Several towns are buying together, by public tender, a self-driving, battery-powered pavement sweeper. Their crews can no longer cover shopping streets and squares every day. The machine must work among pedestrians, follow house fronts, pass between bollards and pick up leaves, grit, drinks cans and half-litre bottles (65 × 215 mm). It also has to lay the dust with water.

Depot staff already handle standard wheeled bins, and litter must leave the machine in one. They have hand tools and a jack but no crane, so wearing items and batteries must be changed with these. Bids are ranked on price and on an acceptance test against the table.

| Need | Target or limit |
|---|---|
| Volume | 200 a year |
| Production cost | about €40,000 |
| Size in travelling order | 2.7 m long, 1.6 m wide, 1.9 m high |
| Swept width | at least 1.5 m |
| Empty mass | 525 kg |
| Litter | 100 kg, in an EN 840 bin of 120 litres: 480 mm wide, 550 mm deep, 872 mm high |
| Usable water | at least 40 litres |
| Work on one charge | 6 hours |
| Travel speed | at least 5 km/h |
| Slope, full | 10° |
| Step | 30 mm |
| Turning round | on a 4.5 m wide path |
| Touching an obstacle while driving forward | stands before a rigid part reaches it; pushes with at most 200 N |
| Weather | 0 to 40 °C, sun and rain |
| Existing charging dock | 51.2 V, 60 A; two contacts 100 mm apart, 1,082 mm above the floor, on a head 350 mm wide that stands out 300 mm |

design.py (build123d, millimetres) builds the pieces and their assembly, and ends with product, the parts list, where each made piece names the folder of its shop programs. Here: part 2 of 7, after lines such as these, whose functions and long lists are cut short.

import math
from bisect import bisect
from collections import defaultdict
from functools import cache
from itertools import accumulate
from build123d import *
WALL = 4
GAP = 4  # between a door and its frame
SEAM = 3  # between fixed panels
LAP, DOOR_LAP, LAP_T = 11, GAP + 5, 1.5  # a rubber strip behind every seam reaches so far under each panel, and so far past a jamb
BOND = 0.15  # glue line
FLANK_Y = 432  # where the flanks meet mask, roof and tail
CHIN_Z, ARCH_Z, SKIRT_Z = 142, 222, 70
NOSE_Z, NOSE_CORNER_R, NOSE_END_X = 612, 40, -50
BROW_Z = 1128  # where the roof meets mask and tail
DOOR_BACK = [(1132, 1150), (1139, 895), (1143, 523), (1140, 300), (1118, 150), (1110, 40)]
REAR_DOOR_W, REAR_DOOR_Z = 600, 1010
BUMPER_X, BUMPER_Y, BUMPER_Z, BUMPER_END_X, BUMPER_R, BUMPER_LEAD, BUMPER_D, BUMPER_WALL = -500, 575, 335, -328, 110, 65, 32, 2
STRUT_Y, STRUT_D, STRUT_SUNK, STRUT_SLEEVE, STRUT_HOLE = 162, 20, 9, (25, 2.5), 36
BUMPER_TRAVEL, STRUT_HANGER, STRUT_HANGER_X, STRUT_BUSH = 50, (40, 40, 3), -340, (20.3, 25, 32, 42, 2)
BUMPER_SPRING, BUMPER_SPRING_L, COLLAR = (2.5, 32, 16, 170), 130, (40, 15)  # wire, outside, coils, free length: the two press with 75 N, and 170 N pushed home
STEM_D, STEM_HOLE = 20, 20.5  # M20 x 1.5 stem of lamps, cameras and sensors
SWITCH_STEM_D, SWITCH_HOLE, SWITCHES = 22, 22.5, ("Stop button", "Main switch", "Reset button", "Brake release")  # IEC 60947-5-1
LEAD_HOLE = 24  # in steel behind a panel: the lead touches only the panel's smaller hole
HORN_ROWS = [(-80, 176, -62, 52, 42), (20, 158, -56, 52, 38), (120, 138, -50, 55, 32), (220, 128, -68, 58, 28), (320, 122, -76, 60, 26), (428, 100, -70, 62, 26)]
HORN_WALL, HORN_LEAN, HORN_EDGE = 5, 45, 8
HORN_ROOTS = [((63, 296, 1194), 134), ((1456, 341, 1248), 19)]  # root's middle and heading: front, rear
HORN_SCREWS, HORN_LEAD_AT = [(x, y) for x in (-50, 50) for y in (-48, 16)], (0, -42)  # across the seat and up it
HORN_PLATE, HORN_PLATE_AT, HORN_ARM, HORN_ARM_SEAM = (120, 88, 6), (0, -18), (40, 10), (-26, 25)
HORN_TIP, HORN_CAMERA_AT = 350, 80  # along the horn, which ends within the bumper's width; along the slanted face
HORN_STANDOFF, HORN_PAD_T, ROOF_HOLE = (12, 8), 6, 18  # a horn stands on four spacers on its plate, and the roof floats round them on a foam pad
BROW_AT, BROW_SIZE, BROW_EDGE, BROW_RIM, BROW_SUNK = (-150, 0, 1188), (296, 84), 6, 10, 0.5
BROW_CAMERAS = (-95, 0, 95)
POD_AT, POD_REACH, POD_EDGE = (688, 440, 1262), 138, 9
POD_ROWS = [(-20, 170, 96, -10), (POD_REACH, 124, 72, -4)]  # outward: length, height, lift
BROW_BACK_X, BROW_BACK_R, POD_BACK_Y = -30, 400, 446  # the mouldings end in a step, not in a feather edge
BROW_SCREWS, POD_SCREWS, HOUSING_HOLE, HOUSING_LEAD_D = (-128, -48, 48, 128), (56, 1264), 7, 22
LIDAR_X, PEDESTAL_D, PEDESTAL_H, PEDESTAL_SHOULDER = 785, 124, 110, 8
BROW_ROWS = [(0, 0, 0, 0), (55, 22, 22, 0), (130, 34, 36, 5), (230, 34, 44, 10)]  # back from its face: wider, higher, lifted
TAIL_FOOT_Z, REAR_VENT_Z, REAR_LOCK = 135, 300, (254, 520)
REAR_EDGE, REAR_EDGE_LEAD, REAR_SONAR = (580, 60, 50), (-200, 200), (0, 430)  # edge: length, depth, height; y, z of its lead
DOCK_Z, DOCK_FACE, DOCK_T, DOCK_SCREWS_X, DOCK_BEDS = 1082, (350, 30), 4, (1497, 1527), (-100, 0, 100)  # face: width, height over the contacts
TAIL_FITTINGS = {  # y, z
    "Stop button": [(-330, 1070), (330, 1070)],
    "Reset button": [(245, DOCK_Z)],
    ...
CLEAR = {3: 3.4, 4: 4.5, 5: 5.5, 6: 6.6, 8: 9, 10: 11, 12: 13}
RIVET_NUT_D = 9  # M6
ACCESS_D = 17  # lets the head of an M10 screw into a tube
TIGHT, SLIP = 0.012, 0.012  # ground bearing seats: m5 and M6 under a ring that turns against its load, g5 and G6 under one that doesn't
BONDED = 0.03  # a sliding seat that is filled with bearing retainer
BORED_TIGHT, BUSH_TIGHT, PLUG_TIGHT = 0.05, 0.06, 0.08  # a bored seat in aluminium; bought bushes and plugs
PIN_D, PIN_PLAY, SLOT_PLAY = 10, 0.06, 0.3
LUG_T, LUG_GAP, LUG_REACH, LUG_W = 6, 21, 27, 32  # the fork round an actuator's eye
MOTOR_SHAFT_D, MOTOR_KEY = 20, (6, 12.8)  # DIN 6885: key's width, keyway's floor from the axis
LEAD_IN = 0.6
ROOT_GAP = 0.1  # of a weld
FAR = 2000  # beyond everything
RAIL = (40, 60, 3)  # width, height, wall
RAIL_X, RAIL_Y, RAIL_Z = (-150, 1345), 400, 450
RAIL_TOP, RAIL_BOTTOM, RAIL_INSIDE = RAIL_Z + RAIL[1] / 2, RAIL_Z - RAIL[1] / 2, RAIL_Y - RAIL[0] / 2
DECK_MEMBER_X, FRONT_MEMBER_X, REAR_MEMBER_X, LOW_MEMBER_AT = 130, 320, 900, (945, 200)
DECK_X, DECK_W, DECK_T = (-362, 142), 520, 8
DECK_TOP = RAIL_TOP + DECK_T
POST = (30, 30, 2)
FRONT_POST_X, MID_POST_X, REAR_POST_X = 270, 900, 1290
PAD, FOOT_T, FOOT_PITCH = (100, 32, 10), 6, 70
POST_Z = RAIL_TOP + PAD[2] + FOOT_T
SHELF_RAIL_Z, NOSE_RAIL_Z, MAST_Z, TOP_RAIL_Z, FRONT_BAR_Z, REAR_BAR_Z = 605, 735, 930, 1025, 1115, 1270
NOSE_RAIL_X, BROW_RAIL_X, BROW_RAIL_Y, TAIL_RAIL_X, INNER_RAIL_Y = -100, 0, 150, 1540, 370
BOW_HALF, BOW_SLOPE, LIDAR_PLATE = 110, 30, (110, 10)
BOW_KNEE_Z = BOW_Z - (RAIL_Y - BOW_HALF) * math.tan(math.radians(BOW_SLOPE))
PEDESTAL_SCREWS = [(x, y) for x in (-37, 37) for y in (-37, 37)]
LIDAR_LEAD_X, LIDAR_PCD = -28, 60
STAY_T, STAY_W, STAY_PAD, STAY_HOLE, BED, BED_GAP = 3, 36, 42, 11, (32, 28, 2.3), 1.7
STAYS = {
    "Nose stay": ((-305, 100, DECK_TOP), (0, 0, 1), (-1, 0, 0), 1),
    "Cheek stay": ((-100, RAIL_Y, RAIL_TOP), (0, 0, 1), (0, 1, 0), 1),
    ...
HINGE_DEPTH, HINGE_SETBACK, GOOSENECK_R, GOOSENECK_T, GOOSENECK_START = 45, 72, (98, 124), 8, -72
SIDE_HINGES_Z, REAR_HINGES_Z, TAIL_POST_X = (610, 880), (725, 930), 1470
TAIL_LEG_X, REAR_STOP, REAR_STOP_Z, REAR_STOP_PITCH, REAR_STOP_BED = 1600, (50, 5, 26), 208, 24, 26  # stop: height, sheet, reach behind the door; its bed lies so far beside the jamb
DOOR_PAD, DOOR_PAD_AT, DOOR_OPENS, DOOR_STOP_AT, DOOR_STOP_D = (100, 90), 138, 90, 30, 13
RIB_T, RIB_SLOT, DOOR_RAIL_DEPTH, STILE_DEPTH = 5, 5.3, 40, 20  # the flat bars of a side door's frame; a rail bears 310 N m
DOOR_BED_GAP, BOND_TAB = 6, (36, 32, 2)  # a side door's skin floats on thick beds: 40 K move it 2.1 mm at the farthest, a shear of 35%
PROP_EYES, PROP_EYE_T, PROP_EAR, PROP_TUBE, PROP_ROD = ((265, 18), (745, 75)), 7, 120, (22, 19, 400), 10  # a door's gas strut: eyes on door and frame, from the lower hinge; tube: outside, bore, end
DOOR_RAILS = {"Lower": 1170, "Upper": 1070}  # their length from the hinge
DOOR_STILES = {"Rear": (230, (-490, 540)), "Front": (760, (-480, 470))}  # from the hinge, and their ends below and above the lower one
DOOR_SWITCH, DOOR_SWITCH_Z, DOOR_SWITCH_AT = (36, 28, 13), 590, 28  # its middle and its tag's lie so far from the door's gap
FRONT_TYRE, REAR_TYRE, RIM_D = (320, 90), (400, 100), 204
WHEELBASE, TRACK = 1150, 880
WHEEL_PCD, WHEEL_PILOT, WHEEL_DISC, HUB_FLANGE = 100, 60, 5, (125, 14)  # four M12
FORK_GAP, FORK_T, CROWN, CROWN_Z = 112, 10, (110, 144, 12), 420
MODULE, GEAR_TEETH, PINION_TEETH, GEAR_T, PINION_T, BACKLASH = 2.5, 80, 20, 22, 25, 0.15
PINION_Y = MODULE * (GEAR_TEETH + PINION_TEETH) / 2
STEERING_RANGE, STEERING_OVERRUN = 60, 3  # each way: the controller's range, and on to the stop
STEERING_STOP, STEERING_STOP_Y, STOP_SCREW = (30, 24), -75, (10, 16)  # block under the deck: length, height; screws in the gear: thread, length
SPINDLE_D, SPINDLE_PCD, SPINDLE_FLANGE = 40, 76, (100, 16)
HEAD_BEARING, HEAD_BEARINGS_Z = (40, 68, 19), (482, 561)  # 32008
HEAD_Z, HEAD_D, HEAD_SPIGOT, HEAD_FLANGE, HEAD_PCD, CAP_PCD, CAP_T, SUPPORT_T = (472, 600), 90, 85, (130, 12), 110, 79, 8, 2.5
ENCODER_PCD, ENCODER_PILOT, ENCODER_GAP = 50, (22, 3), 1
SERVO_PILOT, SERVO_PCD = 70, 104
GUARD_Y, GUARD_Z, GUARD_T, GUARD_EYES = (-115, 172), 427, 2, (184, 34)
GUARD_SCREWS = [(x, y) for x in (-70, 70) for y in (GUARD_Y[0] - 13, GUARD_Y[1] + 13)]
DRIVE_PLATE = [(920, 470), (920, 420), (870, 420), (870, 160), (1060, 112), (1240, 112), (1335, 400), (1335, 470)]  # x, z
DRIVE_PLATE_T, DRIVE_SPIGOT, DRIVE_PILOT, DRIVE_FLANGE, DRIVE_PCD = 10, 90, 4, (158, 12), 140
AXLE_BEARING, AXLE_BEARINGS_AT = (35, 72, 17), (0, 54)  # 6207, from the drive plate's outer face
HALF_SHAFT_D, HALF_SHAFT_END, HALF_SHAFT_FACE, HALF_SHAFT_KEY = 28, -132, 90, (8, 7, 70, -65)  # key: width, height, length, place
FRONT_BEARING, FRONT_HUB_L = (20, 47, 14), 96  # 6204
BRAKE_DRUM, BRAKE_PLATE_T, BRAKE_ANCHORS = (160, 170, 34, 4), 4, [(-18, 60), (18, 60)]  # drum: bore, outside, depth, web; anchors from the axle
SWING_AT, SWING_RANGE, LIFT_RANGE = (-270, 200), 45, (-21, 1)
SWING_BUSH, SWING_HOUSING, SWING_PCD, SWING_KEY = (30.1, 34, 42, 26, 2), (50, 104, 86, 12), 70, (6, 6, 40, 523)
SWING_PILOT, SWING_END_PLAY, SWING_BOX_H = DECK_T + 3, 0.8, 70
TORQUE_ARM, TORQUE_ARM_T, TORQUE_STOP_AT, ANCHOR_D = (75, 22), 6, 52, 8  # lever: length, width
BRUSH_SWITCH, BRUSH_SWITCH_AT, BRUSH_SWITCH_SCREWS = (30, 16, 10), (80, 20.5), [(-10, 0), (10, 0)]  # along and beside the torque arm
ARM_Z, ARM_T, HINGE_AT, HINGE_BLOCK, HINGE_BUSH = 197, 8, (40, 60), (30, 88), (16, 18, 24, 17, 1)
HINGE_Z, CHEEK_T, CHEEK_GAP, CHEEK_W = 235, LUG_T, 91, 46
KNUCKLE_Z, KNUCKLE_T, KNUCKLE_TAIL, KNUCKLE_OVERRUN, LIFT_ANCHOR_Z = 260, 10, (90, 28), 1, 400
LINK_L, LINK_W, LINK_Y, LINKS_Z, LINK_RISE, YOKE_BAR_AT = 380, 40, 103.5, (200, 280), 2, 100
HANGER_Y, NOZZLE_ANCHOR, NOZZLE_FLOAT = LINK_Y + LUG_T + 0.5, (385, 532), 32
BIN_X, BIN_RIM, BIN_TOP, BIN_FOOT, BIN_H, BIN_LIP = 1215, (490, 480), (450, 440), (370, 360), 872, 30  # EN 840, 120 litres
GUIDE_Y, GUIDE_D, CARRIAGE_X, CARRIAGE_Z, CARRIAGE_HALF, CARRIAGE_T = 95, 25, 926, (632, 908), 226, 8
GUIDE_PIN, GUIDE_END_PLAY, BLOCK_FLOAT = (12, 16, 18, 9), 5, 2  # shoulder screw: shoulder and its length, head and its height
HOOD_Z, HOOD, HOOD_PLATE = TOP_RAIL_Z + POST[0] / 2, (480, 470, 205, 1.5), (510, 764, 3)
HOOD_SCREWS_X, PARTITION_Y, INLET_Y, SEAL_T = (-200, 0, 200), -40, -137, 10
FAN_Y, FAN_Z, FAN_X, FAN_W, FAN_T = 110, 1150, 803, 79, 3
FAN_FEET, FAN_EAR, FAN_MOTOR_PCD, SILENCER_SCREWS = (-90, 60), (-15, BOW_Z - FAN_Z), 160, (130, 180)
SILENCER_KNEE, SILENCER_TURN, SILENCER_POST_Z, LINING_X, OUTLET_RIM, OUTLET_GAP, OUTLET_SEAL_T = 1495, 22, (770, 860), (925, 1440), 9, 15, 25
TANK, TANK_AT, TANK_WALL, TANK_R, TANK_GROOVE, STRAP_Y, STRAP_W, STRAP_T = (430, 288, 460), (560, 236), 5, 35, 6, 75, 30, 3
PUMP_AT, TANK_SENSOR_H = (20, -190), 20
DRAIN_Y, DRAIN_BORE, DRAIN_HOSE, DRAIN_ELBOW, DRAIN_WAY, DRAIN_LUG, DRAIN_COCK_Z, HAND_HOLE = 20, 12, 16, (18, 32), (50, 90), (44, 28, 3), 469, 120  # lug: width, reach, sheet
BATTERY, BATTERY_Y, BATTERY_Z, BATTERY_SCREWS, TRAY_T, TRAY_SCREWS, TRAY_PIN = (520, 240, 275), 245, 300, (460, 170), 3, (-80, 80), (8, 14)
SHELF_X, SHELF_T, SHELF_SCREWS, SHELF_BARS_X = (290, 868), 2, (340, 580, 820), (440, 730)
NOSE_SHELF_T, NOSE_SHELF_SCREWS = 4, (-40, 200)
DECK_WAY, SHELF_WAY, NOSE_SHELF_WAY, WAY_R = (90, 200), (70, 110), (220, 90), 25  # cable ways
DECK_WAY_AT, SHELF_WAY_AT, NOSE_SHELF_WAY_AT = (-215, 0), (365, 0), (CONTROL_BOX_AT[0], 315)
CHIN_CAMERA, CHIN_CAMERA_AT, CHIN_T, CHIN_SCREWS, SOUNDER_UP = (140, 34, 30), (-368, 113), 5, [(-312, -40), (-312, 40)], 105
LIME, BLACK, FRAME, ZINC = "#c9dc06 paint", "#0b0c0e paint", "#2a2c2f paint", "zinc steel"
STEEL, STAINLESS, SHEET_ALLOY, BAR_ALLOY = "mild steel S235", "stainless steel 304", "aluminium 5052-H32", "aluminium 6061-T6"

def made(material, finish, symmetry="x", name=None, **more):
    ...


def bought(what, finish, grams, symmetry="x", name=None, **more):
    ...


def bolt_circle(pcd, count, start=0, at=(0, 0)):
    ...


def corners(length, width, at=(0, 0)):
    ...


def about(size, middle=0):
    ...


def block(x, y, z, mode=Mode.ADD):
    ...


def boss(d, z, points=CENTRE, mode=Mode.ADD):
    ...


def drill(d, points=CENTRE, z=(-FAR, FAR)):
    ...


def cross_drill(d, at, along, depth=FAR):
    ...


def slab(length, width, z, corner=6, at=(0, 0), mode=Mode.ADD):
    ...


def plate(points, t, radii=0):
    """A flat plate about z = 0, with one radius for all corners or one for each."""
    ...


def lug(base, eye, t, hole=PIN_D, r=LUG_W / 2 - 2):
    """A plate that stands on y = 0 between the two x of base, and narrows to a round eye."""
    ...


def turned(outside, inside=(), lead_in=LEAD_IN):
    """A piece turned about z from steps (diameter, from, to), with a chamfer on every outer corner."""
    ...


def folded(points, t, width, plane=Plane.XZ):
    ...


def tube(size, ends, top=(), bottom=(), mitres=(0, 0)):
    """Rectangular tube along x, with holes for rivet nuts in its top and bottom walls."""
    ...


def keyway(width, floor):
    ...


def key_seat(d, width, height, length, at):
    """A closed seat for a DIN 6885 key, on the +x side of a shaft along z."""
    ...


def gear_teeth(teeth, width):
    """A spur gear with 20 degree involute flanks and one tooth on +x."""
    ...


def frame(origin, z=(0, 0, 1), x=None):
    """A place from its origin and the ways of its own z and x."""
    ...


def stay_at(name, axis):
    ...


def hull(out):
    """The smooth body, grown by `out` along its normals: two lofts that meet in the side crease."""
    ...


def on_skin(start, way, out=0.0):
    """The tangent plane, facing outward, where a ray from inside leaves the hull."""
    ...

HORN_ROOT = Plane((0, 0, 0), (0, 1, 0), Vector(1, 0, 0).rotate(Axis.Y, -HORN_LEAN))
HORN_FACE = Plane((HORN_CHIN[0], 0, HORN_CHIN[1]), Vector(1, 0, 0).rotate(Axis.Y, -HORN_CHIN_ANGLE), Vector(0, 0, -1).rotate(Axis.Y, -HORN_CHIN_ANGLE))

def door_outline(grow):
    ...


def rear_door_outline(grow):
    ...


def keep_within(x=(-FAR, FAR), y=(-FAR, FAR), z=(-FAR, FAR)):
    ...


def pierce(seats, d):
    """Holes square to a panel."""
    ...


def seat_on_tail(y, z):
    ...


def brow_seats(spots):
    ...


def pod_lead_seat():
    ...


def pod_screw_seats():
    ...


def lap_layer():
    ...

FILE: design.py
def lap_strip(metres):
    """It is stuck to the lower or inner panel of a seam, and the other panel, or the door, lies on it; the seam over it is a gutter."""
    return bought(f"self-adhesive EPDM lip seal 25 wide, {metres} m", "black rubber", round(45 * metres), material="rubber EPDM")


LAP_Y, LAP_Z = (FLANK_Y - SEAM - LAP, FLANK_Y + LAP), (BROW_Z - LAP, BROW_Z + SEAM + LAP)


def end_seal(x, foot):
    with BuildPart() as seal:
        add(lap_layer())
        keep_within(x, about(2 * LAP_Y[1]), (foot, LAP_Z[1]))
        block(x, about(2 * LAP_Y[0]), (0, LAP_Z[0]), Mode.SUBTRACT)
    return seal.part


@lap_strip(0.9)
def make_nose_seal():
    with BuildPart() as seal:
        add(lap_layer())
        keep_within((-FAR, 0), about(2 * (FLANK_Y - NOSE_CORNER_R)), (NOSE_Z - LAP, NOSE_Z + SEAM + LAP))
    return seal.part


@lap_strip(2.4)
def make_mask_seal():
    return end_seal((-FAR, LIDAR_X), NOSE_Z + NOSE_CORNER_R + SEAM)


@lap_strip(2.9)
def make_tail_seal():
    return end_seal((LIDAR_X, FAR), TAIL_FOOT_Z + 30)


@lap_strip(1.5)
def make_right_roof_seal():
    with BuildPart() as seal:
        add(lap_layer())
        keep_within(y=LAP_Y, z=(LAP_Z[1], FAR))
    return seal.part


@lap_strip(1.5)
def make_left_roof_seal():
    return mirror(make_right_roof_seal(), Plane.XZ)


@lap_strip(2.5)
def make_right_door_seal():
    with BuildPart() as seal:
        add(lap_layer())
        keep_within(y=(FLANK_Y, FAR), z=(SKIRT_Z + LAP, FAR))
        block((-FAR, LIDAR_X), (0, FAR), (0, NOSE_Z + NOSE_CORNER_R + LAP), Mode.SUBTRACT)
        for grow, mode in ((LAP, Mode.INTERSECT), (-DOOR_LAP, Mode.SUBTRACT)):
            extrude(door_outline(grow), amount=FAR, dir=(0, 1, 0), mode=mode)
    return seal.part


@lap_strip(2.5)
def make_left_door_seal():
    return mirror(make_right_door_seal(), Plane.XZ)


@lap_strip(2.3)
def make_rear_door_seal():
    with BuildPart() as seal:
        add(lap_layer())
        keep_within((LIDAR_X, FAR), z=(TAIL_FOOT_Z + LAP, FAR))
        for grow, mode in ((LAP, Mode.INTERSECT), (-DOOR_LAP, Mode.SUBTRACT)):
            extrude(rear_door_outline(grow), amount=-FAR / 2, mode=mode)
    return seal.part


@cache
def horn_body(inset):
    with BuildPart() as body:
        for x, width, bottom, top, corner in HORN_ROWS:
            with BuildSketch(Plane.YZ.offset(x)), Locations((0, (bottom + top) / 2)):
                RectangleRounded(width - 2 * inset, top - bottom - 2 * inset, corner - inset)
        loft()
        split(bisect_by=HORN_ROOT.offset(inset))
        split(bisect_by=HORN_FACE.offset(-inset), keep=Keep.BOTTOM)
        split(bisect_by=Plane.YZ.offset(HORN_TIP - inset), keep=Keep.BOTTOM)
        fillet(body.faces().filter_by(GeomType.PLANE).edges(), HORN_EDGE - inset)
    return body.part


@made("PA6", BLACK)
def make_horn():
    with BuildPart() as horn:
        add(horn_body(0))
        add(horn_body(HORN_WALL), mode=Mode.SUBTRACT)
        pierce([HORN_ROOT.location * Pos(*HORN_LEAD_AT)], STEM_HOLE)
        pierce([HORN_FACE.location * Pos(HORN_CAMERA_AT, 0)], STEM_D)  # M20 x 1.5
        pierce([HORN_ROOT.location * Pos(x, y) for x, y in HORN_SCREWS], RIVET_NUT_D)
    return horn.part


@made(STEEL, FRAME, "z")
def make_horn_plate():
    """Takes a knock on the horn past the roof, into the frame."""
    with BuildPart() as backing:
        slab(*HORN_PLATE[:2], about(HORN_PLATE[2]), 12, HORN_PLATE_AT)
        drill(LEAD_HOLE, [HORN_LEAD_AT])
        drill(CLEAR[6], HORN_SCREWS)
    return backing.part


@made("foam", "black foam", "z")
def make_horn_pad():
    with BuildPart() as pad:
        slab(*HORN_PLATE[:2], about(HORN_PAD_T), 12, HORN_PLATE_AT)
        drill(HORN_STANDOFF[0] + 0.5, [*HORN_SCREWS, HORN_LEAD_AT])
    return pad.part


def horn_arm(root, bar_x, bottom):
    """From the horn's plate, in line with the horn, to a cross bar."""
    ((x, _, z), heading), (depth, t) = root, HORN_ARM
    low, high = (HORN_ROOT.from_local_coords((0, up, -HORN_STANDOFF[1] - HORN_PLATE[2])) for up in HORN_ARM_SEAM)
    end, under = -(abs(bar_x - x) + POST[0] / 2) / abs(math.cos(math.radians(heading))), bottom - z
    outline = [(low.X, low.Z), (high.X, high.Z), (high.X - 50, under + depth), (end, under + depth), (end, under), (low.X - low.Z + under, under)]
    with BuildPart() as arm:
        plate(outline, t, (0, 0, 30, 0, 0, 10))
    return arm.part


@made(STEEL, FRAME, "z")
def make_front_horn_arm():
    return horn_arm(HORN_ROOTS[0], FRONT_POST_X, FRONT_BAR_Z + POST[0] / 2)


@made(STEEL, FRAME, "z")
def make_rear_horn_arm():
    return horn_arm(HORN_ROOTS[1], REAR_POST_X, REAR_BAR_Z - POST[0] / 2 - HORN_ARM[0])


def hollow_on_shell(body, step):
    """A closed moulding, whose back has the shape of the panel that it lies on."""
    for inset, mode in ((0, Mode.ADD), (HORN_WALL, Mode.SUBTRACT)):
        add(body(inset) - hull(BOND + inset) - step(inset), mode=mode)


def brow_step(out):
    return Solid.make_cylinder(BROW_BACK_R + out, FAR, Plane((BROW_BACK_X + BROW_BACK_R, 0, BROW_Z)))


def pod_step(out):
    length = 2 * POD_ROWS[0][1]
    return Solid.make_box(length, POD_BACK_Y + out, FAR, Plane((POD_AT[0] - length / 2, 0, BROW_Z)))


@cache
def brow_body(inset):
    """The camera brow's outside, or its room: an oval face that spreads back into the roof."""
    (x, _, z), (width, height) = BROW_AT, BROW_SIZE
    with BuildPart() as body:
        for back, wider, higher, lift in BROW_ROWS:
            with BuildSketch(Plane.YZ.offset(x + back)), Locations((0, z + lift)):
                SlotOverall(width + wider - 2 * inset, height + higher - 2 * inset)
        loft()
        if inset:
            split(bisect_by=Plane.YZ.offset(x + inset))
        else:
            fillet(body.faces().sort_by(Axis.X)[0].edges(), BROW_EDGE)
            with BuildSketch(Plane.YZ.offset(x)), Locations((0, z)):
                SlotOverall(width - 2 * BROW_RIM, height - 2 * BROW_RIM)
            extrude(amount=BROW_SUNK, mode=Mode.SUBTRACT)
    return body.part


@made("PA6", BLACK)
def make_brow():
    with BuildPart() as brow:
        hollow_on_shell(brow_body, brow_step)
        pierce(BROW_SEATS, STEM_D)  # M20 x 1.5: the cameras screw in from outside
        pierce(brow_seats(BROW_CAMERAS), HOUSING_LEAD_D)
        pierce(brow_seats(BROW_SCREWS), RIVET_NUT_D)
    return brow.part


BROW_SEATS = [Plane((BROW_AT[0] + BROW_SUNK, y, BROW_AT[2]), (0, 1, 0), (-1, 0, 0)) for y in BROW_CAMERAS]
POD_FACE = Plane(Vector(POD_AT) + Vector(0, POD_REACH - 42, -24), (1, 0, 0), Vector(0, 0, -1).rotate(Axis.X, 30))


@cache
def pod_body(inset):
    x, y, z = POD_AT
    with BuildPart() as body:
        for out, length, height, lift in POD_ROWS:
            with BuildSketch(Plane((x, y + out, z + lift), (1, 0, 0), (0, 1, 0))):
                RectangleRounded(length - 2 * inset, height - 2 * inset, 24 - inset)
        loft()
        keep_within(y=(0, y + POD_REACH - inset))
        split(bisect_by=POD_FACE.offset(-inset), keep=Keep.BOTTOM)
        fillet(body.faces().sort_by(Axis.Y)[-1].edges(), POD_EDGE - inset)
    return body.part


@made("PA6", BLACK)
def make_right_pod():
    with BuildPart() as pod:
        hollow_on_shell(pod_body, pod_step)
        pierce([POD_FACE], STEM_D)  # M20 x 1.5
        pierce([pod_lead_seat()], HOUSING_LEAD_D)
        pierce(pod_screw_seats(), RIVET_NUT_D)
    return pod.part


@made("PA6", BLACK)
def make_left_pod():
    return mirror(make_right_pod(), Plane.XZ)


@made(STEEL, FRAME, "y")
def make_bumper():
    """A tube that stands off the nose, and gives way against two springs while the robot stops."""
    with BuildPart() as bumper:
        with BuildSketch(Plane.XZ):
            Circle(BUMPER_D / 2)
            Circle(BUMPER_D / 2 - BUMPER_WALL, mode=Mode.SUBTRACT)
        extrude(amount=BUMPER_Y - BUMPER_R - BUMPER_LEAD, both=True)
        for y in about(2 * STRUT_Y):
            cross_drill(STRUT_D, (BUMPER_D / 2, y, 0), (1, 0, 0), BUMPER_D)
    return bumper.part


@made(STEEL, FRAME, "z")
def make_bumper_end():
    back = BUMPER_END_X - BUMPER_X
    with BuildPart() as end:
        with BuildLine() as way:
            FilletPolyline((back, 0), (0, 0), (0, -BUMPER_R - BUMPER_LEAD), radius=BUMPER_R)
        with BuildSketch(Plane.YZ.offset(back)):
            Circle(BUMPER_D / 2)
            Circle(BUMPER_D / 2 - BUMPER_WALL, mode=Mode.SUBTRACT)
        sweep(path=way.line)
    return end.part


STRUT_ENDS = (BUMPER_X - STRUT_SUNK, DECK_MEMBER_X + STRUT_HANGER[1] / 2 + STRUT_BUSH[4])
SLEEVE_ENDS = (BUMPER_X + BUMPER_D / 2, STRUT_HANGER_X - STRUT_HANGER[1] / 2 - STRUT_BUSH[4] - BUMPER_TRAVEL)


@made(STAINLESS, "stainless steel")
def make_bumper_strut():
    """The right one guides the bumper in two bushes, so far apart that a push on a corner doesn't jam it; the left one only keeps it level."""
    with BuildPart() as strut:
        boss(STRUT_D - 0.04, STRUT_ENDS)
        drill(10, z=(STRUT_ENDS[1] - 26, STRUT_ENDS[1]))
    return strut.part


@made(STEEL, FRAME)
def make_bumper_sleeve():
    """Ends the bumper's travel short of the nose."""
    d, wall = STRUT_SLEEVE
    return ring(d - 2 * wall, d, SLEEVE_ENDS)


def coil(spring, length):
    wire, outside = spring[:2]
    return ring(outside - 2 * wire, outside, (0, length))


@made("spring steel", "zinc flake")
def make_bumper_spring():
    return coil(BUMPER_SPRING, BUMPER_SPRING_L)


# ---------------------------------------------------------------- stays and door hinges
@cache
def reach_to_skin(at, head, way, turn):
    """Where a stay lies, and the corner and tip of its bonded face in its own x and z."""
    at, head, way = Vector(at), Vector(head), Vector(way)
    level = STAY_T / 2 + turn * STAY_PAD * 0.55
    for _ in range(5):
        skin_plane = on_skin(at + head * level, way, -WALL)
        way = (skin_plane.z_dir - head * skin_plane.z_dir.dot(head)).normalized()
    foot = Plane(at, way, head)
    normal = Vector(skin_plane.z_dir.dot(way), 0, skin_plane.z_dir.dot(head))
    starts = [foot.from_local_coords((0, y, STAY_T / 2 + turn * z)) for y in about(STAY_W) for z in (STAY_T, STAY_PAD)]
    distance = min(foot.to_local_coords(on_skin(s, way, -WALL).origin).dot(normal) for s in starts) - BED_GAP
    return foot.location, [((distance - z * normal.Z) / normal.X, z) for z in (STAY_T * (turn < 0), STAY_T / 2 + turn * STAY_PAD)]


def bed_seat(*reach):
    """The middle of the bed on a stay's bonded face, close to its tip."""
    place, (corner, tip) = reach_to_skin(*reach)
    corner, tip = (Vector(x, 0, z) for x, z in (corner, tip))
    along = (tip - corner).normalized()
    return place * frame(tip - along * (BED[1] / 2 + 1), Vector(0, reach[3], 0).cross(along), (0, 1, 0))


@cache
def door_hinges(door):
    """Lower and upper hinge of the right or the rear door: z up the axis, x toward the door's free edge, y inward."""
    if door == "side":
        points = [on_skin((DOOR_BACK[2][0] + HINGE_SETBACK, 0, z), (0, 1, 0), -WALL) for z in SIDE_HINGES_Z]
    else:
        points = [on_skin((1000, -REAR_DOOR_W / 2 - HINGE_SETBACK, z), (1, 0, 0), -WALL) for z in REAR_HINGES_Z]
    up = (points[1].origin - points[0].origin).normalized()
    along = up.cross(points[0].z_dir + points[1].z_dir).normalized()
    return [Plane(p.origin + up.cross(along) * HINGE_DEPTH, along, up) for p in points]


@cache
def door_pad_seat(door, level):
    """The bonded face of a hinge's pad: z toward the door."""
    hinge = door_hinges(door)[level]
    a, b, c, d = (on_skin(hinge.from_local_coords((x, HINGE_DEPTH, z)), -hinge.y_dir, -WALL).origin for x, z in corners(*DOOR_PAD, (DOOR_PAD_AT, 0)))
    return Plane((a + b + c + d) / 4, c + d - a - b, (c - b).cross(d - a)).offset(-DOOR_BED_GAP if door == "side" else -BED_GAP)


HINGES = {f"{('Lower', 'Upper')[level]} {door}": (door, level) for door in ("side", "rear") for level in (0, 1)}
HINGE_POSTS = {"side": (REAR_POST_X, RAIL_Y, 90), "rear": (TAIL_POST_X, -INNER_RAIL_Y, 0)}  # x, y, and the heading of the face that looks outward
HINGE_ARM_Z = -GOOSENECK_T - 1
DOOR_STOP = tuple(Vector(DOOR_STOP_AT, (GOOSENECK_R[0] - GOOSENECK_R[1] - DOOR_STOP_D) / 2).rotate(Axis.Z, -GOOSENECK_START - DOOR_OPENS))[:2]


def switch_seat(door, side):
    """Where a door's switch is bonded beside its free edge (side 1), or its tag on the door (side -1)."""
    aside = side * DOOR_SWITCH_AT - GAP / 2
    ray = ((NOSE_END_X - aside, 0, DOOR_SWITCH_Z), (0, 1, 0)) if door == "side" else ((1000, REAR_DOOR_W / 2 + aside, DOOR_SWITCH_Z), (1, 0, 0))
    return on_skin(*ray, -WALL).offset(-BED_GAP - 0.3).location * Rot(0, 0, 90)


def make_stay(name):
    corner, tip = reach_to_skin(*STAYS[name])[1]
    with BuildPart() as bracket:
        folded([(-14, corner[1]), corner, tip][:: STAYS[name][3]], STAY_T, STAY_W)
        drill(STAY_HOLE)
    return bracket.part


def make_gooseneck(name):
    """Swings the door out round the edge of its jamb; its tip is welded on the door's pad."""
    (door, level), (inner, outer), start = HINGES[name], GOOSENECK_R, -GOOSENECK_START
    pad = Plane(door_hinges(door)[level].location.inverse() * door_pad_seat(door, level).offset(-STAY_T).location)
    tip = [(x, max((pad.origin - Vector(x, 0, z)).dot(pad.z_dir) / pad.z_dir.Y for z in about(GOOSENECK_T))) for x in (inner, outer)]
    with BuildPart() as arm:
        with BuildSketch():
            SlotArc(CenterArc((0, 0), (inner + outer) / 2, 0, start, mode=Mode.PRIVATE), outer - inner)
            SlotCenterPoint(Vector((inner + outer) / 4, 0).rotate(Axis.Z, start), (0, 0), outer - inner)
            Polygon((outer, 0), (inner, 0), *tip, align=None)
            Circle(PIN_D / 2, mode=Mode.SUBTRACT)
        extrude(amount=GOOSENECK_T / 2, both=True)
    return arm.part


def make_hinge_arm(name):
    """Forked round a post of the frame; carries the hinge's pin, and for the rear door the screw that stops it."""
    door, level = HINGES[name]
    (x, y, heading), own = HINGE_POSTS[door], door_hinges(door)[level].offset(HINGE_ARM_Z)

    def by_post(out, across):
        plumb = Axis(Vector(x, y) + Vector(out, across).rotate(Axis.Z, heading), (0, 0, 1))
        return tuple(own.to_local_coords(own.intersect(plumb)))[:2]

    half = POST[0] / 2
    face = half + GOOSENECK_T / 2 * math.hypot(own.z_dir.X, own.z_dir.Y)
    fork = [by_post(out, across) for out, across in ((half, half + 12), (3 - half, half + 12), (3 - half, -half - 12), (half, -half - 12))]
    with BuildPart() as arm:
        lobe = [(DOOR_STOP[0] + x, DOOR_STOP[1] - 9) for x in (-6, 14)] if door == "rear" else [(16, -16)]
        plate([*fork, (-16, -16), *lobe, (16, 12)], GOOSENECK_T, 5)
        with BuildSketch():
            Polygon(*[by_post(out, side * (half + 0.2)) for out, side in ((face, -1), (face, 1), (-half, 1), (-half, -1))], align=None)
        extrude(amount=GOOSENECK_T, both=True, mode=Mode.SUBTRACT)
        drill(PIN_D)
        if door == "rear":
            drill(8, [DOOR_STOP])
    return arm.part


def rail_level(which):
    lower, upper = door_hinges("side")
    return lower.to_local_coords(upper.origin).Z * (which == "Upper")


@cache
def in_door(x, z):
    """Where the right door's frame lies behind its beds and tabs, at a place that is given from the lower hinge."""
    hinge = door_hinges("side")[0]
    return on_skin(hinge.from_local_coords((x, 200, z)), -hinge.y_dir, -WALL - DOOR_BED_GAP - BOND_TAB[2])


def rib_edge(spots):
    return max(door_hinges("side")[0].to_local_coords(in_door(*at).origin).Y for at in spots) + ROOT_GAP


def rib(edge, depth, slots):
    """A bar that follows the door on edge, halved where others cross it."""
    with BuildSketch(mode=Mode.PRIVATE) as outline:
        with BuildLine():
            outer, inner = Spline(edge), Spline([(u, v + depth) for u, v in edge])
            Line(outer @ 0, inner @ 0)
            Line(outer @ 1, inner @ 1)
        make_face()
        with Locations(*slots):
            Rectangle(RIB_SLOT, STILE_DEPTH + 0.2, mode=Mode.SUBTRACT)
    extrude(outline.sketch, amount=RIB_T / 2, both=True)


def spaced(start, end, count):
    return [start + (end - start) * k / (count - 1) for k in range(count)]


def make_door_rail(which):
    """Carries a gooseneck on to the door's free edge; the lower one has an ear for the gas strut."""
    level, root, pad_end = rail_level(which), GOOSENECK_R[1], DOOR_PAD_AT + DOOR_PAD[0] / 2 + 1
    edge = lambda x: rib_edge([(x, z) for z in about(RIB_T, level)])
    pad = Plane(door_hinges("side")[0].location.inverse() * door_pad_seat(*HINGES[f"{which} side"]).offset(-STAY_T).location)
    with BuildPart() as rail:
        rib([(x, edge(x)) for x in spaced(root, DOOR_RAILS[which], 45)], DOOR_RAIL_DEPTH, [(x, edge(x)) for x, _ in DOOR_STILES.values()])
        block((0, pad_end), (-FAR, max(pad.intersect(Axis((x, 0, level), (0, 1, 0))).Y for x in (root, pad_end)) + 0.3), about(FAR), Mode.SUBTRACT)
        if which == "Lower":
            x, y = PROP_EYES[0]
            foot = edge(x) + DOOR_RAIL_DEPTH - 5
            plate([(x - PROP_EAR / 2, foot), (x + PROP_EAR / 2, foot), (x + 8, y + 14), (x - 16, y + 14)], RIB_T, (0, 0, 20, 20))
            drill(PIN_D, [(x, y)])
    return rail.part


def make_door_stile(which):
    x, ends = DOOR_STILES[which]
    crossings = [(level, rib_edge([(x, z) for z in about(RIB_T, level)]) + STILE_DEPTH) for level in map(rail_level, DOOR_RAILS)]
    with BuildPart() as stile:
        rib([(z, rib_edge([(u, z) for u in about(RIB_T, x)])) for z in spaced(*ends, 45)], STILE_DEPTH, crossings)
    return stile.part


for title in DOOR_RAILS:
    made(STEEL, FRAME, "z", f"{title} door rail")(lambda title=title: make_door_rail(title))
for title in DOOR_STILES:
    made(STEEL, FRAME, "z", f"{title} door stile")(lambda title=title: make_door_stile(title))
for title in STAYS:
    made(STEEL, ZINC, "y", title)(lambda title=title: make_stay(title))
for title in HINGES:
    made(STEEL, FRAME, "z", f"{title} gooseneck")(lambda title=title: make_gooseneck(title))
    made(STEEL, FRAME, "z", f"{title} hinge arm")(lambda title=title: make_hinge_arm(title))


@made(STEEL, FRAME, "z")
def make_door_pad():
    with BuildPart() as pad:
        slab(*DOOR_PAD, about(STAY_T), 4)
    return pad.part


@made(STEEL, FRAME, "z")
def make_bond_tab():
    with BuildPart() as tab:
        slab(*BOND_TAB[:2], about(BOND_TAB[2]), 4)
    return tab.part


@made(STEEL, FRAME, "z")
def make_gas_strut_lug():
    """Stands out from the shelf rail, square to the door's hinge; drawn about its eye."""
    hinge, face = door_hinges("side")[0], Plane((0, RAIL_Y + POST[0] / 2, 0), z_dir=(0, 1, 0))
    eyes = [hinge.from_local_coords((*PROP_EYES[1], z)) for z in about(RIB_T)]
    reach = min((face.intersect(Axis(eye, hinge.y_dir)) - eye).length for eye in eyes)
    with BuildPart() as eye:
        plate([(-14, -14), (14, -14), (40, reach), (-14, reach)], RIB_T, (13, 13, 0, 0))
        drill(PIN_D)
    return eye.part


def clevis_pin(grip, d=PIN_D, groove=(8, 1.3)):
    with BuildPart() as pin:
        turned([(d - PIN_PLAY, -grip - groove[1] - 3, -grip - groove[1]), (groove[0], -grip - groove[1], -grip), (d - PIN_PLAY, -grip, 0), (d + 5, 0, 3)], lead_in=0)
        chamfer([pin.edges().filter_by(GeomType.CIRCLE).sort_by(Axis.Z)[k] for k in (0, -1)], LEAD_IN)
    return pin.part


PIN_GRIPS = {
    "Door pin": 2 * GOOSENECK_T + 1 + 0.3,
    "Link pin": 2 * LUG_T + 0.8,
    "Clevis pin": 2 * LUG_T + LUG_GAP + 0.3,
    "Arm pin": 2 * CHEEK_T + CHEEK_GAP + 0.3,
}


@made("free-cutting steel 11SMnPb30", ZINC)
def make_door_pin():
    return clevis_pin(PIN_GRIPS["Door pin"])


@made("free-cutting steel 11SMnPb30", ZINC)
def make_link_pin():
    return clevis_pin(PIN_GRIPS["Link pin"])


@made("free-cutting steel 11SMnPb30", ZINC)
def make_clevis_pin():
    return clevis_pin(PIN_GRIPS["Clevis pin"])


@made("free-cutting steel 11SMnPb30", ZINC)
def make_arm_pin():
    return clevis_pin(PIN_GRIPS["Arm pin"], HINGE_BUSH[0], (12, 1.6))


@made(STAINLESS, "stainless steel", "z")
def make_rear_striker():
    with BuildPart() as striker:
        slab(52, 40, about(STAY_T), 4)
    return striker.part


TAIL_LEG_FACE = Plane((TAIL_LEG_X, INNER_RAIL_Y - POST[0] / 2, REAR_STOP_Z), (1, 0, 0), (0, -1, 0))
REAR_STOP_SCREWS = [(0, y) for y in about(REAR_STOP_PITCH)]


@cache
def rear_stop_face():
    """Lies one bed deep behind the rear door's jamb."""
    return seat_on_tail(REAR_DOOR_W / 2, REAR_EDGE_LEAD[1]).offset(-WALL - BED[2])


def rear_stop_place():
    """Flat on the tail leg, and square to the tail's lean."""
    normal = rear_stop_face().z_dir
    return frame(TAIL_LEG_FACE.origin, TAIL_LEG_FACE.z_dir, (normal.X, 0, normal.Z))


@made(STEEL, ZINC, "y")
def make_rear_door_stop():
    """Carries a foot of the tail, and backs the shut door at its safety edge, so that the edge trips before the door gives way."""
    (height, t, reach), face = REAR_STOP, Plane(rear_stop_place().inverse() * rear_stop_face().location)
    flange = [(face.intersect(Axis((0, 0, z), (1, 0, 0))).X, z) for z in (0, face.origin.Z + reach)]
    with BuildPart() as stop:
        folded([(-POST[0] / 2, 0), *flange], t, height)
        drill(STAY_HOLE, REAR_STOP_SCREWS)
    return stop.part


DOCKED = [(piece, at) for piece, spots in TAIL_FITTINGS.items() for at in spots if at[1] == DOCK_Z and abs(at[0]) < DOCK_FACE[0] / 2]
DOCK_SCREWS = [(x, y) for x in DOCK_SCREWS_X for y in about(2 * INNER_RAIL_Y)]

@cache
def dock_face():
    """The dock bar's bonded face, whose corners all but touch the tail."""
    middle = seat_on_tail(0, DOCK_Z)
    spots = [on_skin((1000, DOCK_FACE[0] / 2, z), (1, 0, 0), -WALL).origin for z in (HOOD_Z + 2 * DOCK_T, DOCK_Z + DOCK_FACE[1])]
    return middle.offset(min(middle.to_local_coords(p).Z for p in spots) - BOND)


@made(STEEL, ZINC, "y")
def make_dock_bar():
    """Backs the charge contacts, and takes the dock's push into the frame."""
    face, front, end, half = dock_face(), DOCK_SCREWS_X[0] - 14, INNER_RAIL_Y + POST[0] / 2, DOCK_FACE[0] / 2
    corner, tip = face.intersect(Axis((0, 0, HOOD_Z), (1, 0, 0))).X, face.from_local_coords((0, DOCK_FACE[1]))
    with BuildPart() as bar:
        folded([(front, 0), (corner, 0), (tip.X, tip.Z - HOOD_Z)], DOCK_T, DOCK_FACE[0])
        with BuildSketch():
            right = [(corner - 30, half), (TAIL_RAIL_X, end), (front, end)]
            Polygon(*right, *[(x, -y) for x, y in right[::-1]], align=None)
        extrude(amount=DOCK_T)
        drill(STAY_HOLE, DOCK_SCREWS)
        for piece, (y, _) in DOCKED:
            pierce([Pos(0, 0, -HOOD_Z) * face.location * Pos(y, 0)], (SWITCH_HOLE if piece in SWITCHES else STEM_HOLE) + 0.5)
    return bar.part


# ---------------------------------------------------------------- chassis
MEMBER = about(2 * RAIL_INSIDE)
TRAY_SCREWS_Y = [side * (BATTERY_Y + y) for side in (1, -1) for y in TRAY_SCREWS]
PUMP_SCREWS = corners(80, 76)


@made(STEEL, FRAME, "y")
def make_side_rail():
    with BuildPart() as rail:
        tube(RAIL, RAIL_X, [stay_at("Cheek stay", "x")], [stay_at("Door striker", "x")])
    return rail.part


@made(STEEL, FRAME)
def make_deck_member():
    with BuildPart() as member:
        tube(RAIL, MEMBER, bottom=[0])  # the hole vents and drains it
    return member.part


@made(STEEL, FRAME)
def make_front_member():
    with BuildPart() as member:
        tube(RAIL, MEMBER, bottom=TRAY_SCREWS_Y)
        drill(TRAY_PIN[0], [(-BATTERY_Y, 0), (BATTERY_Y, 0)], (-FAR, 0))
    return member.part


@made(STEEL, FRAME)
def make_rear_member():
    with BuildPart() as member:
        tube(RAIL, MEMBER, bottom=TRAY_SCREWS_Y)
        drill(TRAY_PIN[0], [(-BATTERY_Y, 0), (BATTERY_Y, 0)], (-FAR, 0))
        for d, z in ((CLEAR[10], (0, FAR)), (ACCESS_D, (-FAR, 0))):
            drill(d, [(-GUIDE_Y, 0), (GUIDE_Y, 0)], z)
    return member.part


@made(STEEL, FRAME)
def make_low_member():
    with BuildPart() as member:
        tube(RAIL, about(2 * (RAIL_INSIDE - DRIVE_PLATE_T)), bottom=[0])
    return member.part


@made(STEEL, FRAME, "z")
def make_deck():
    (front, back), (left, right) = DECK_X, about(DECK_W)
    with BuildPart() as deck:
        plate([(front, left), (back, left), (back, right), (front, right)], DECK_T, (70, 20, 20, 70))
        slab(*DECK_WAY, about(FAR), WAY_R, DECK_WAY_AT, Mode.SUBTRACT)
        drill(HEAD_SPIGOT + 0.4)
        drill(8, bolt_circle(HEAD_PCD, 6))
        drill(SERVO_PILOT + 0.4, [(0, PINION_Y)])
        drill(6, [*bolt_circle(SERVO_PCD, 4, 45, (0, PINION_Y)), *CHIN_SCREWS, *GUARD_SCREWS, *[(PUMP_AT[0] + x, PUMP_AT[1] + y) for x, y in PUMP_SCREWS]])
        for side in (1, -1):
            swing = (SWING_AT[0], side * SWING_AT[1])
            drill(SWING_HOUSING[0] + 0.4, [swing])
            drill(6, bolt_circle(SWING_PCD, 4, 45, swing))
            drill(10, [(swing[0] + TORQUE_STOP.X, swing[1] + side * TORQUE_STOP.Y)])
            drill(4, [(swing[0] + p.X, swing[1] + side * p.Y) for p in map(Plane(BRUSH_SWITCH_SEAT).from_local_coords, BRUSH_SWITCH_SCREWS)])
            drill(6, [(stay_at("Nose stay", "x"), side * stay_at("Nose stay", "y"))])
    return deck.part


def strut_hanger(ends):
    with BuildPart() as hanger:
        tube(STRUT_HANGER, ends)
        drill(STRUT_BUSH[1], [(BUMPER_Z, 0)])
    return hanger.part


@made(STEEL, FRAME, "y")
def make_bumper_hanger():
    """Guides a bumper strut; its foot is the inner stop of the brush's knuckle."""
    return strut_hanger((KNUCKLE_Z - 5, RAIL_TOP))


@made(STEEL, FRAME, "y")
def make_rear_bumper_hanger():
    return strut_hanger((BUMPER_Z - 30, RAIL_BOTTOM))


@made(STEEL, FRAME, "z")
def make_drive_plate():
    axle = (WHEELBASE, REAR_TYRE[0] / 2)
    with BuildPart() as side:
        plate(DRIVE_PLATE, DRIVE_PLATE_T, (0, 0, 0, 10, 60, 40, 40, 0))
        drill(DRIVE_SPIGOT + 0.4, [axle])
        drill(CLEAR[10], bolt_circle(DRIVE_PCD, 4, 45, axle))
        drill(110, [(990, 310)])
    return side.part


@made(STEEL, FRAME, "z")
def make_post_pad():
    with BuildPart() as pad:
        slab(*PAD[:2], about(PAD[2]), 4)
        drill(8, [(x, 0) for x in about(FOOT_PITCH)])
    return pad.part


@made(STEEL, FRAME, "z")
def make_nozzle_hanger():
    with BuildPart() as hanger:
        lug(about(50), (0, RAIL_BOTTOM - LINKS_Z[0]), LUG_T, r=18)
        drill(PIN_D, [(0, RAIL_BOTTOM - LINKS_Z[1])])
    return hanger.part


@made(STEEL, FRAME, "z")
def make_nozzle_anchor():
    x, z = NOZZLE_ANCHOR[0] - FRONT_MEMBER_X, NOZZLE_ANCHOR[1] - RAIL_TOP
    with BuildPart() as anchor:
        plate([(-14, 0), (14, 0), (x - 20, z - 14), (x + 14, z - 14), (x + 14, z + 14), (-14, z + 14)], LUG_T, (0, 0, 10, 13, 13, 25))
        drill(PIN_D, [(x, z)])
    return anchor.part


BIN_RAM_X = CARRIAGE_X + CARRIAGE_T + LUG_REACH


@made(STEEL, FRAME, "z")
def make_bin_anchor():
    with BuildPart() as anchor:
        lug(about(44), (0, BIN_RAM_X - REAR_MEMBER_X - RAIL[0] / 2), LUG_T)
    return anchor.part


@made(STEEL, FRAME, "z")
def make_actuator_lug():
    with BuildPart() as eye:
        lug(about(LUG_W), (0, LUG_REACH), LUG_T)
    return eye.part


DRAIN_LUG_AT = Pos(TANK_AT[0], RAIL_Y + RAIL[0] / 2, DRAIN_COCK_Z)


@made(STEEL, FRAME, "z")
def make_drain_lug():
    """Holds the tank's drain cock behind the right door."""
    width, reach, t = DRAIN_LUG
    with BuildPart() as eye:
        lug(about(width), (0, reach), t, STEM_HOLE, 18)
    return eye.part


# ---------------------------------------------------------------- upper frame
HALF_POST = POST[0] / 2
BAR = about(2 * RAIL_Y - POST[0])


@made(STEEL, FRAME, "z")
def make_post_foot():
    with BuildPart() as foot:
        slab(PAD[0], RAIL[0], about(FOOT_T), 4)
        drill(CLEAR[8], [(x, 0) for x in about(FOOT_PITCH)])
    return foot.part


@made(STEEL, FRAME, "y")
def make_front_post():
    with BuildPart() as post:
        tube(POST, (POST_Z, FRONT_BAR_Z + HALF_POST))
    return post.part


@made(STEEL, FRAME, "y")
def make_mid_post():
    with BuildPart() as post:
        tube(POST, (POST_Z, TOP_RAIL_Z + HALF_POST))
    return post.part


@made(STEEL, FRAME, "y")
def make_rear_post():
    with BuildPart() as post:
        tube(POST, (POST_Z, REAR_BAR_Z + HALF_POST), [stay_at("Upper flank stay", "z"), stay_at("Lower flank stay", "z")])
    return post.part


@made(STEEL, FRAME, "y")
def make_tail_post():
    with BuildPart() as post:
        tube(POST, (SHELF_RAIL_Z + HALF_POST, TOP_RAIL_Z - HALF_POST), bottom=[SHELF_RAIL_Z + 40])  # the hole vents and drains it
        for z in SILENCER_POST_Z:
            cross_drill(CLEAR[6], (z, 0, 0), (0, 1, 0))
    return post.part


@made(STEEL, FRAME, "y")
def make_tail_leg():
    with BuildPart() as leg:
        tube(POST, (REAR_STOP_Z - REAR_STOP[0] / 2, SHELF_RAIL_Z - HALF_POST), about(REAR_STOP_PITCH, REAR_STOP_Z))
    return leg.part


@made(STEEL, FRAME, "y")
def make_top_rail():
    with BuildPart() as rail:
        tube(POST, (FRONT_POST_X + HALF_POST, MID_POST_X - HALF_POST), bottom=[SHELF_SCREWS[1]])
    return rail.part


@made(STEEL, FRAME, "y")
def make_shelf_rail():
    with BuildPart() as rail:
        tube(POST, (FRONT_POST_X + HALF_POST, MID_POST_X - HALF_POST), SHELF_SCREWS)
    return rail.part


@made(STEEL, FRAME, "y")
def make_nose_rail():
    with BuildPart() as rail:
        tube(POST, (NOSE_RAIL_X, FRONT_POST_X - HALF_POST), NOSE_SHELF_SCREWS, [stay_at("Pillar stay", "x")])
    return rail.part


@made(STEEL, FRAME, "y")
def make_brow_rail():
    with BuildPart() as rail:
        tube(POST, (BROW_RAIL_X, FRONT_POST_X - HALF_POST), bottom=[stay_at("Upper mask stay", "x")])
    return rail.part


@made(STEEL, FRAME, "y")
def make_hood_rail():
    with BuildPart() as rail:
        tube(POST, (MID_POST_X - HALF_POST, TAIL_RAIL_X), [*(BIN_X + x for x in HOOD_SCREWS_X), *DOCK_SCREWS_X], [stay_at("Upper tail stay", "x")])
    return rail.part


@made(STEEL, FRAME, "y")
def make_tail_rail():
    with BuildPart() as rail:
        tube(POST, (REAR_POST_X - HALF_POST, stay_at("Lower tail stay", "x") + 20), [stay_at("Lower tail stay", "x")])
    return rail.part


@made(STEEL, FRAME)
def make_cross_bar():
    with BuildPart() as bar:
        tube(POST, BAR, bottom=[0])  # the hole vents and drains it
    return bar.part


@made(STEEL, FRAME)
def make_mast_bar():
    with BuildPart() as bar:
        tube(POST, BAR, [FAN_Y + y for y in FAN_FEET])
        drill(CLEAR[6], [(FAN_Y + y, 0) for y in SILENCER_SCREWS])
        for y in (-GUIDE_Y, GUIDE_Y):
            cross_drill(GUIDE_PIN[0] + 0.5, (y, 0, 0), (0, 1, 0))
            cross_drill(GUIDE_PIN[2] + 1, (y, -HALF_POST, 0), (0, 1, 0), HALF_POST)
    return bar.part


BOW_MITRES = (BOW_SLOPE / 2, 45 - BOW_SLOPE / 2)


@made(STEEL, FRAME)
def make_bow_top():
    with BuildPart() as bar:
        tube(POST, about(2 * BOW_HALF), [FAN_Y + FAN_EAR[0]], mitres=(-BOW_MITRES[0], BOW_MITRES[0]))
    return bar.part


@made(STEEL, FRAME, "z")
def make_bow_slope():
    with BuildPart() as bar:
        tube(POST, (0, (RAIL_Y - BOW_HALF) / math.cos(math.radians(BOW_SLOPE))), mitres=(-BOW_MITRES[0], BOW_MITRES[1]))
    return bar.part


@made(STEEL, FRAME, "z")
def make_bow_leg():
    nut = [BOW_KNEE_Z - stay_at("Arch stay", "z")]
    with BuildPart() as bar:
        tube(POST, (0, BOW_KNEE_Z - TOP_RAIL_Z - HALF_POST), nut, nut, mitres=(-BOW_MITRES[1], 0))
    return bar.part


@made(STEEL, FRAME, "z")
def make_lidar_plate():
    with BuildPart() as seat:
        slab(LIDAR_PLATE[0], LIDAR_PLATE[0], about(LIDAR_PLATE[1]), 14)
        drill(CLEAR[6], PEDESTAL_SCREWS)
        drill(LEAD_HOLE, [(LIDAR_LEAD_X, 0)])
    return seat.part


@made(BAR_ALLOY, BLACK)
def make_lidar_pedestal():
    with BuildPart() as pedestal:
        turned([(PEDESTAL_D, 0, PEDESTAL_H)], [(84, 0, PEDESTAL_H - 8), (32, PEDESTAL_H - 8, PEDESTAL_H)], lead_in=0)
        chamfer(pedestal.edges().filter_by(GeomType.CIRCLE).group_by(SortBy.RADIUS)[-1].sort_by(Axis.Z)[-1], PEDESTAL_SHOULDER)
        drill(6, PEDESTAL_SCREWS, (0, 16))
        drill(CLEAR[5], bolt_circle(LIDAR_PCD, 3))
    return pedestal.part


# ---------------------------------------------------------------- rear wheels and steering
@made("steel C45", ZINC)
def make_axle_housing():
    """Its spigot passes the drive plate and centres the gearbox on the axle."""
    (_, seat, width), (inner, outer) = AXLE_BEARING, AXLE_BEARINGS_AT
    start, end, shoulders = -DRIVE_PLATE_T - DRIVE_PILOT, outer + width + 1, (inner + width + 0.1, outer)
    with BuildPart() as housing:
        turned(
            [(DRIVE_SPIGOT - 0.03, start, 0), (DRIVE_FLANGE[0], 0, DRIVE_FLANGE[1]), (DRIVE_SPIGOT, DRIVE_FLANGE[1], end)],
            [(seat + BONDED, start, shoulders[0]), (seat - 8, *shoulders), (seat + BONDED, shoulders[1], end)],
        )
        drill(CLEAR[10], bolt_circle(DRIVE_PCD, 4, 45))
    return housing.part


@made("alloy steel 42CrMo4", ZINC, "y")
def make_half_shaft():
    (bore, _, width), (inner, outer), face = AXLE_BEARING, AXLE_BEARINGS_AT, HALF_SHAFT_FACE
    back = face - HUB_FLANGE[1]
    with BuildPart() as shaft:
        nut_seat = [(bore, inner - 10, inner), (bore - 2.4, inner, inner + 3.15)]  # M35 x 1.5 for a KM7 lock nut, and its relief
        turned([(HALF_SHAFT_D, HALF_SHAFT_END, inner - 10), *nut_seat, (bore + TIGHT, inner + 3.15, outer + width), (44, outer + width, back), (HUB_FLANGE[0], back, face), (WHEEL_PILOT - 0.1, face, face + 7)])
        drill(12, bolt_circle(WHEEL_PCD, 4, 45))
        drill(10, z=(HALF_SHAFT_END, HALF_SHAFT_END + 25))
        key_seat(HALF_SHAFT_D, *HALF_SHAFT_KEY)
    return shaft.part


@made("steel C45", "blackened steel")
def make_bearing_spacer():
    span = (AXLE_BEARINGS_AT[0] + AXLE_BEARING[2], AXLE_BEARINGS_AT[1])
    with BuildPart() as spacer:
        turned([(44, *span)], [(AXLE_BEARING[0] + 0.3, *span)])
    return spacer.part


@made(STEEL, FRAME, "z")
def make_fork_crown():
    with BuildPart() as crown:
        slab(*CROWN[:2], about(CROWN[2]), 8)
        drill(SPINDLE_D + 0.4)
        drill(CLEAR[10], bolt_circle(SPINDLE_PCD, 6))
    return crown.part


FORK_DROP = CROWN_Z - FRONT_TYRE[0] / 2


@made(STEEL, FRAME, "z")
def make_fork_leg():
    with BuildPart() as leg:
        lug(about(CROWN[0] - 14), (0, FORK_DROP), FORK_T, CLEAR[12], 28)
    return leg.part


@made(STEEL, FRAME, "z")
def make_braked_fork_leg():
    """Takes the front brake's torque."""
    with BuildPart() as leg:
        add(make_fork_leg())
        drill(CLEAR[8], [(x, FORK_DROP - z) for x, z in BRAKE_ANCHORS])
    return leg.part


@made("steel C45", ZINC)
def make_front_hub():
    (_, seat, width), end, face = FRONT_BEARING, FRONT_HUB_L / 2, -WHEEL_DISC / 2
    with BuildPart() as hub:
        turned(
            [(WHEEL_PILOT - 0.1, -end, face - HUB_FLANGE[1]), (HUB_FLANGE[0], face - HUB_FLANGE[1], face), (WHEEL_PILOT - 0.1, face, end)],
            [(seat - TIGHT, -end, width - end), (seat - 6, width - end, end - width), (seat - TIGHT, end - width, end)],
        )
        drill(12, bolt_circle(WHEEL_PCD, 4, 45))
        drill(8, bolt_circle(WHEEL_PCD, 4))
    return hub.part


@made("steel C45", ZINC)
def make_front_axle():
    bore, shoulder, end = FRONT_BEARING[0], FRONT_HUB_L / 2 - FRONT_BEARING[2], FORK_GAP / 2 - 0.3
    with BuildPart() as axle:
        turned([(bore - SLIP, -end, -shoulder), (26, -shoulder, shoulder), (bore - SLIP, shoulder, end)])
        drill(12, z=(-end, 26 - end))
        drill(12, z=(end - 26, end))
    return axle.part


@made("steel C45", ZINC)
def make_axle_spacer():
    span = (FRONT_HUB_L / 2, FORK_GAP / 2)
    with BuildPart() as spacer:
        turned([(28, *span)], [(FRONT_BEARING[0] + 0.2, *span)])
    return spacer.part


GEAR_Z = CROWN_Z + CROWN[2]
SPINDLE_THREAD = (HEAD_BEARINGS_Z[1] + HEAD_BEARING[2] + SUPPORT_T - 0.5, HEAD_Z[1] - 5)


@made("alloy steel 42CrMo4", "blackened steel")
def make_steering_spindle():
    flange = (GEAR_Z + GEAR_T, GEAR_Z + GEAR_T + SPINDLE_FLANGE[1])
    relief = (SPINDLE_THREAD[0] - 4, SPINDLE_THREAD[0])
    with BuildPart() as spindle:
        turned(
            [
                (SPINDLE_D - 0.04, CROWN_Z + 4, flange[0]),
                (SPINDLE_FLANGE[0], *flange),
                (50, flange[1], HEAD_BEARINGS_Z[0]),  # the seal's land
                (SPINDLE_D - SLIP, HEAD_BEARINGS_Z[0], relief[0]),  # the cones slide, so that the nut sets their play
                (SPINDLE_D - 2.4, *relief),
                (SPINDLE_D - 0.03, *SPINDLE_THREAD),  # M40 x 1.5 for a KM8 lock nut
            ]
        )
        drill(10, bolt_circle(SPINDLE_PCD, 6))
        drill(8, z=(SPINDLE_THREAD[1] - 16, SPINDLE_THREAD[1]))
    return spindle.part


@made(STEEL, FRAME, "z")
def make_steering_stop():
    """The heads of two screws in the gear meet its ends before the front brake's lead is taut."""
    with BuildPart() as stop:
        slab(*STEERING_STOP, about(DECK_T), 1)
    return stop.part


def stop_screws():
    """Their places in the gear, with the wheel straight ahead."""
    touching = Vector((STEERING_STOP[0] + SCREW_HEADS["ISO4762"][STOP_SCREW[0]][0]) / 2, STEERING_STOP_Y)
    x, y, _ = touching.rotate(Axis.Z, STEERING_RANGE + STEERING_OVERRUN)
    return [(x, y), (-x, y)]


@made("steel C45", "blackened steel")
def make_steering_gear():
    with BuildPart() as gear:
        gear_teeth(GEAR_TEETH, GEAR_T)
        drill(SPINDLE_D)
        chamfer(gear.edges().filter_by(GeomType.CIRCLE), LEAD_IN)
        drill(CLEAR[10], bolt_circle(SPINDLE_PCD, 6))
        drill(STOP_SCREW[0], stop_screws())
    return gear.part


@made("steel C45", "blackened steel")
def make_steering_pinion():
    with BuildPart() as pinion:
        gear_teeth(PINION_TEETH, PINION_T)
        drill(MOTOR_SHAFT_D)
        chamfer(pinion.edges().filter_by(GeomType.CIRCLE), LEAD_IN)
        keyway(*MOTOR_KEY)
    return pinion.part


@made(STEEL, FRAME)
def make_gear_guard():
    """Keeps fingers and the front wheel's grit out of the steering gears; the deck's members close its ends."""
    left, right = GUARD_Y
    with BuildPart() as guard:
        section = [(left - 24, RAIL_TOP - GUARD_T), (left, RAIL_TOP - GUARD_T), (left, GUARD_Z), (right, GUARD_Z), (right, RAIL_TOP - GUARD_T), (right + 24, RAIL_TOP - GUARD_T)]
        folded(section, GUARD_T, 2 * DECK_MEMBER_X - RAIL[0] - 2, Plane.YZ)
        for d, y in zip(GUARD_EYES, (0, PINION_Y)):
            drill(d, [(0, y)])
        drill(CLEAR[6], GUARD_SCREWS)
    return guard.part


@made(BAR_ALLOY, "aluminium")
def make_steering_head():
    (start, end), (_, seat, width), (lower, upper) = HEAD_Z, HEAD_BEARING, HEAD_BEARINGS_Z
    with BuildPart() as head:
        turned(
            [(HEAD_SPIGOT, start, DECK_TOP), (HEAD_FLANGE[0], DECK_TOP, DECK_TOP + HEAD_FLANGE[1]), (HEAD_D, DECK_TOP + HEAD_FLANGE[1], end)],
            [(seat - BORED_TIGHT, start, lower + width), (seat - 6, lower + width, upper), (seat - BORED_TIGHT, upper, end)],
        )
        drill(CLEAR[8], bolt_circle(HEAD_PCD, 6))
        drill(5, bolt_circle(CAP_PCD, 3), (end - 14, end))
    return head.part


@made(BAR_ALLOY, "aluminium")
def make_head_cap():
    """Centres the encoder on the upper bearing's bore."""
    with BuildPart() as cap:
        turned([(HEAD_BEARING[1] - 0.15, -3, 0), (HEAD_D, 0, CAP_T)], [(ENCODER_PILOT[0], -3, CAP_T)])
        drill(CLEAR[5], bolt_circle(CAP_PCD, 3))
        drill(4, bolt_circle(ENCODER_PCD, 3, 60))
    return cap.part


# ---------------------------------------------------------------- brush gear
@made(BAR_ALLOY, "aluminium")
def make_swing_housing():
    d, length, flange, flange_t = SWING_HOUSING
    with BuildPart() as housing:
        turned([(d, -length, -flange_t), (flange, -flange_t, 0), (d, 0, SWING_PILOT)], [(SWING_BUSH[1], -length, SWING_PILOT)])
        drill(CLEAR[6], bolt_circle(SWING_PCD, 4, 45))
    return housing.part


SWING_BOX_Z = RAIL_TOP + SWING_PILOT + SWING_BUSH[4] + TORQUE_ARM_T
SWING_SHOULDER_Z = RAIL_TOP - SWING_HOUSING[1] - SWING_BUSH[4] - SWING_END_PLAY
TORQUE_HEADING = 180 + SWING_RANGE / 2
TORQUE_STOP = Vector(TORQUE_STOP_AT, TORQUE_ARM[1] / 2 + 8).rotate(Axis.Z, TORQUE_HEADING)  # the head of an M10 screw
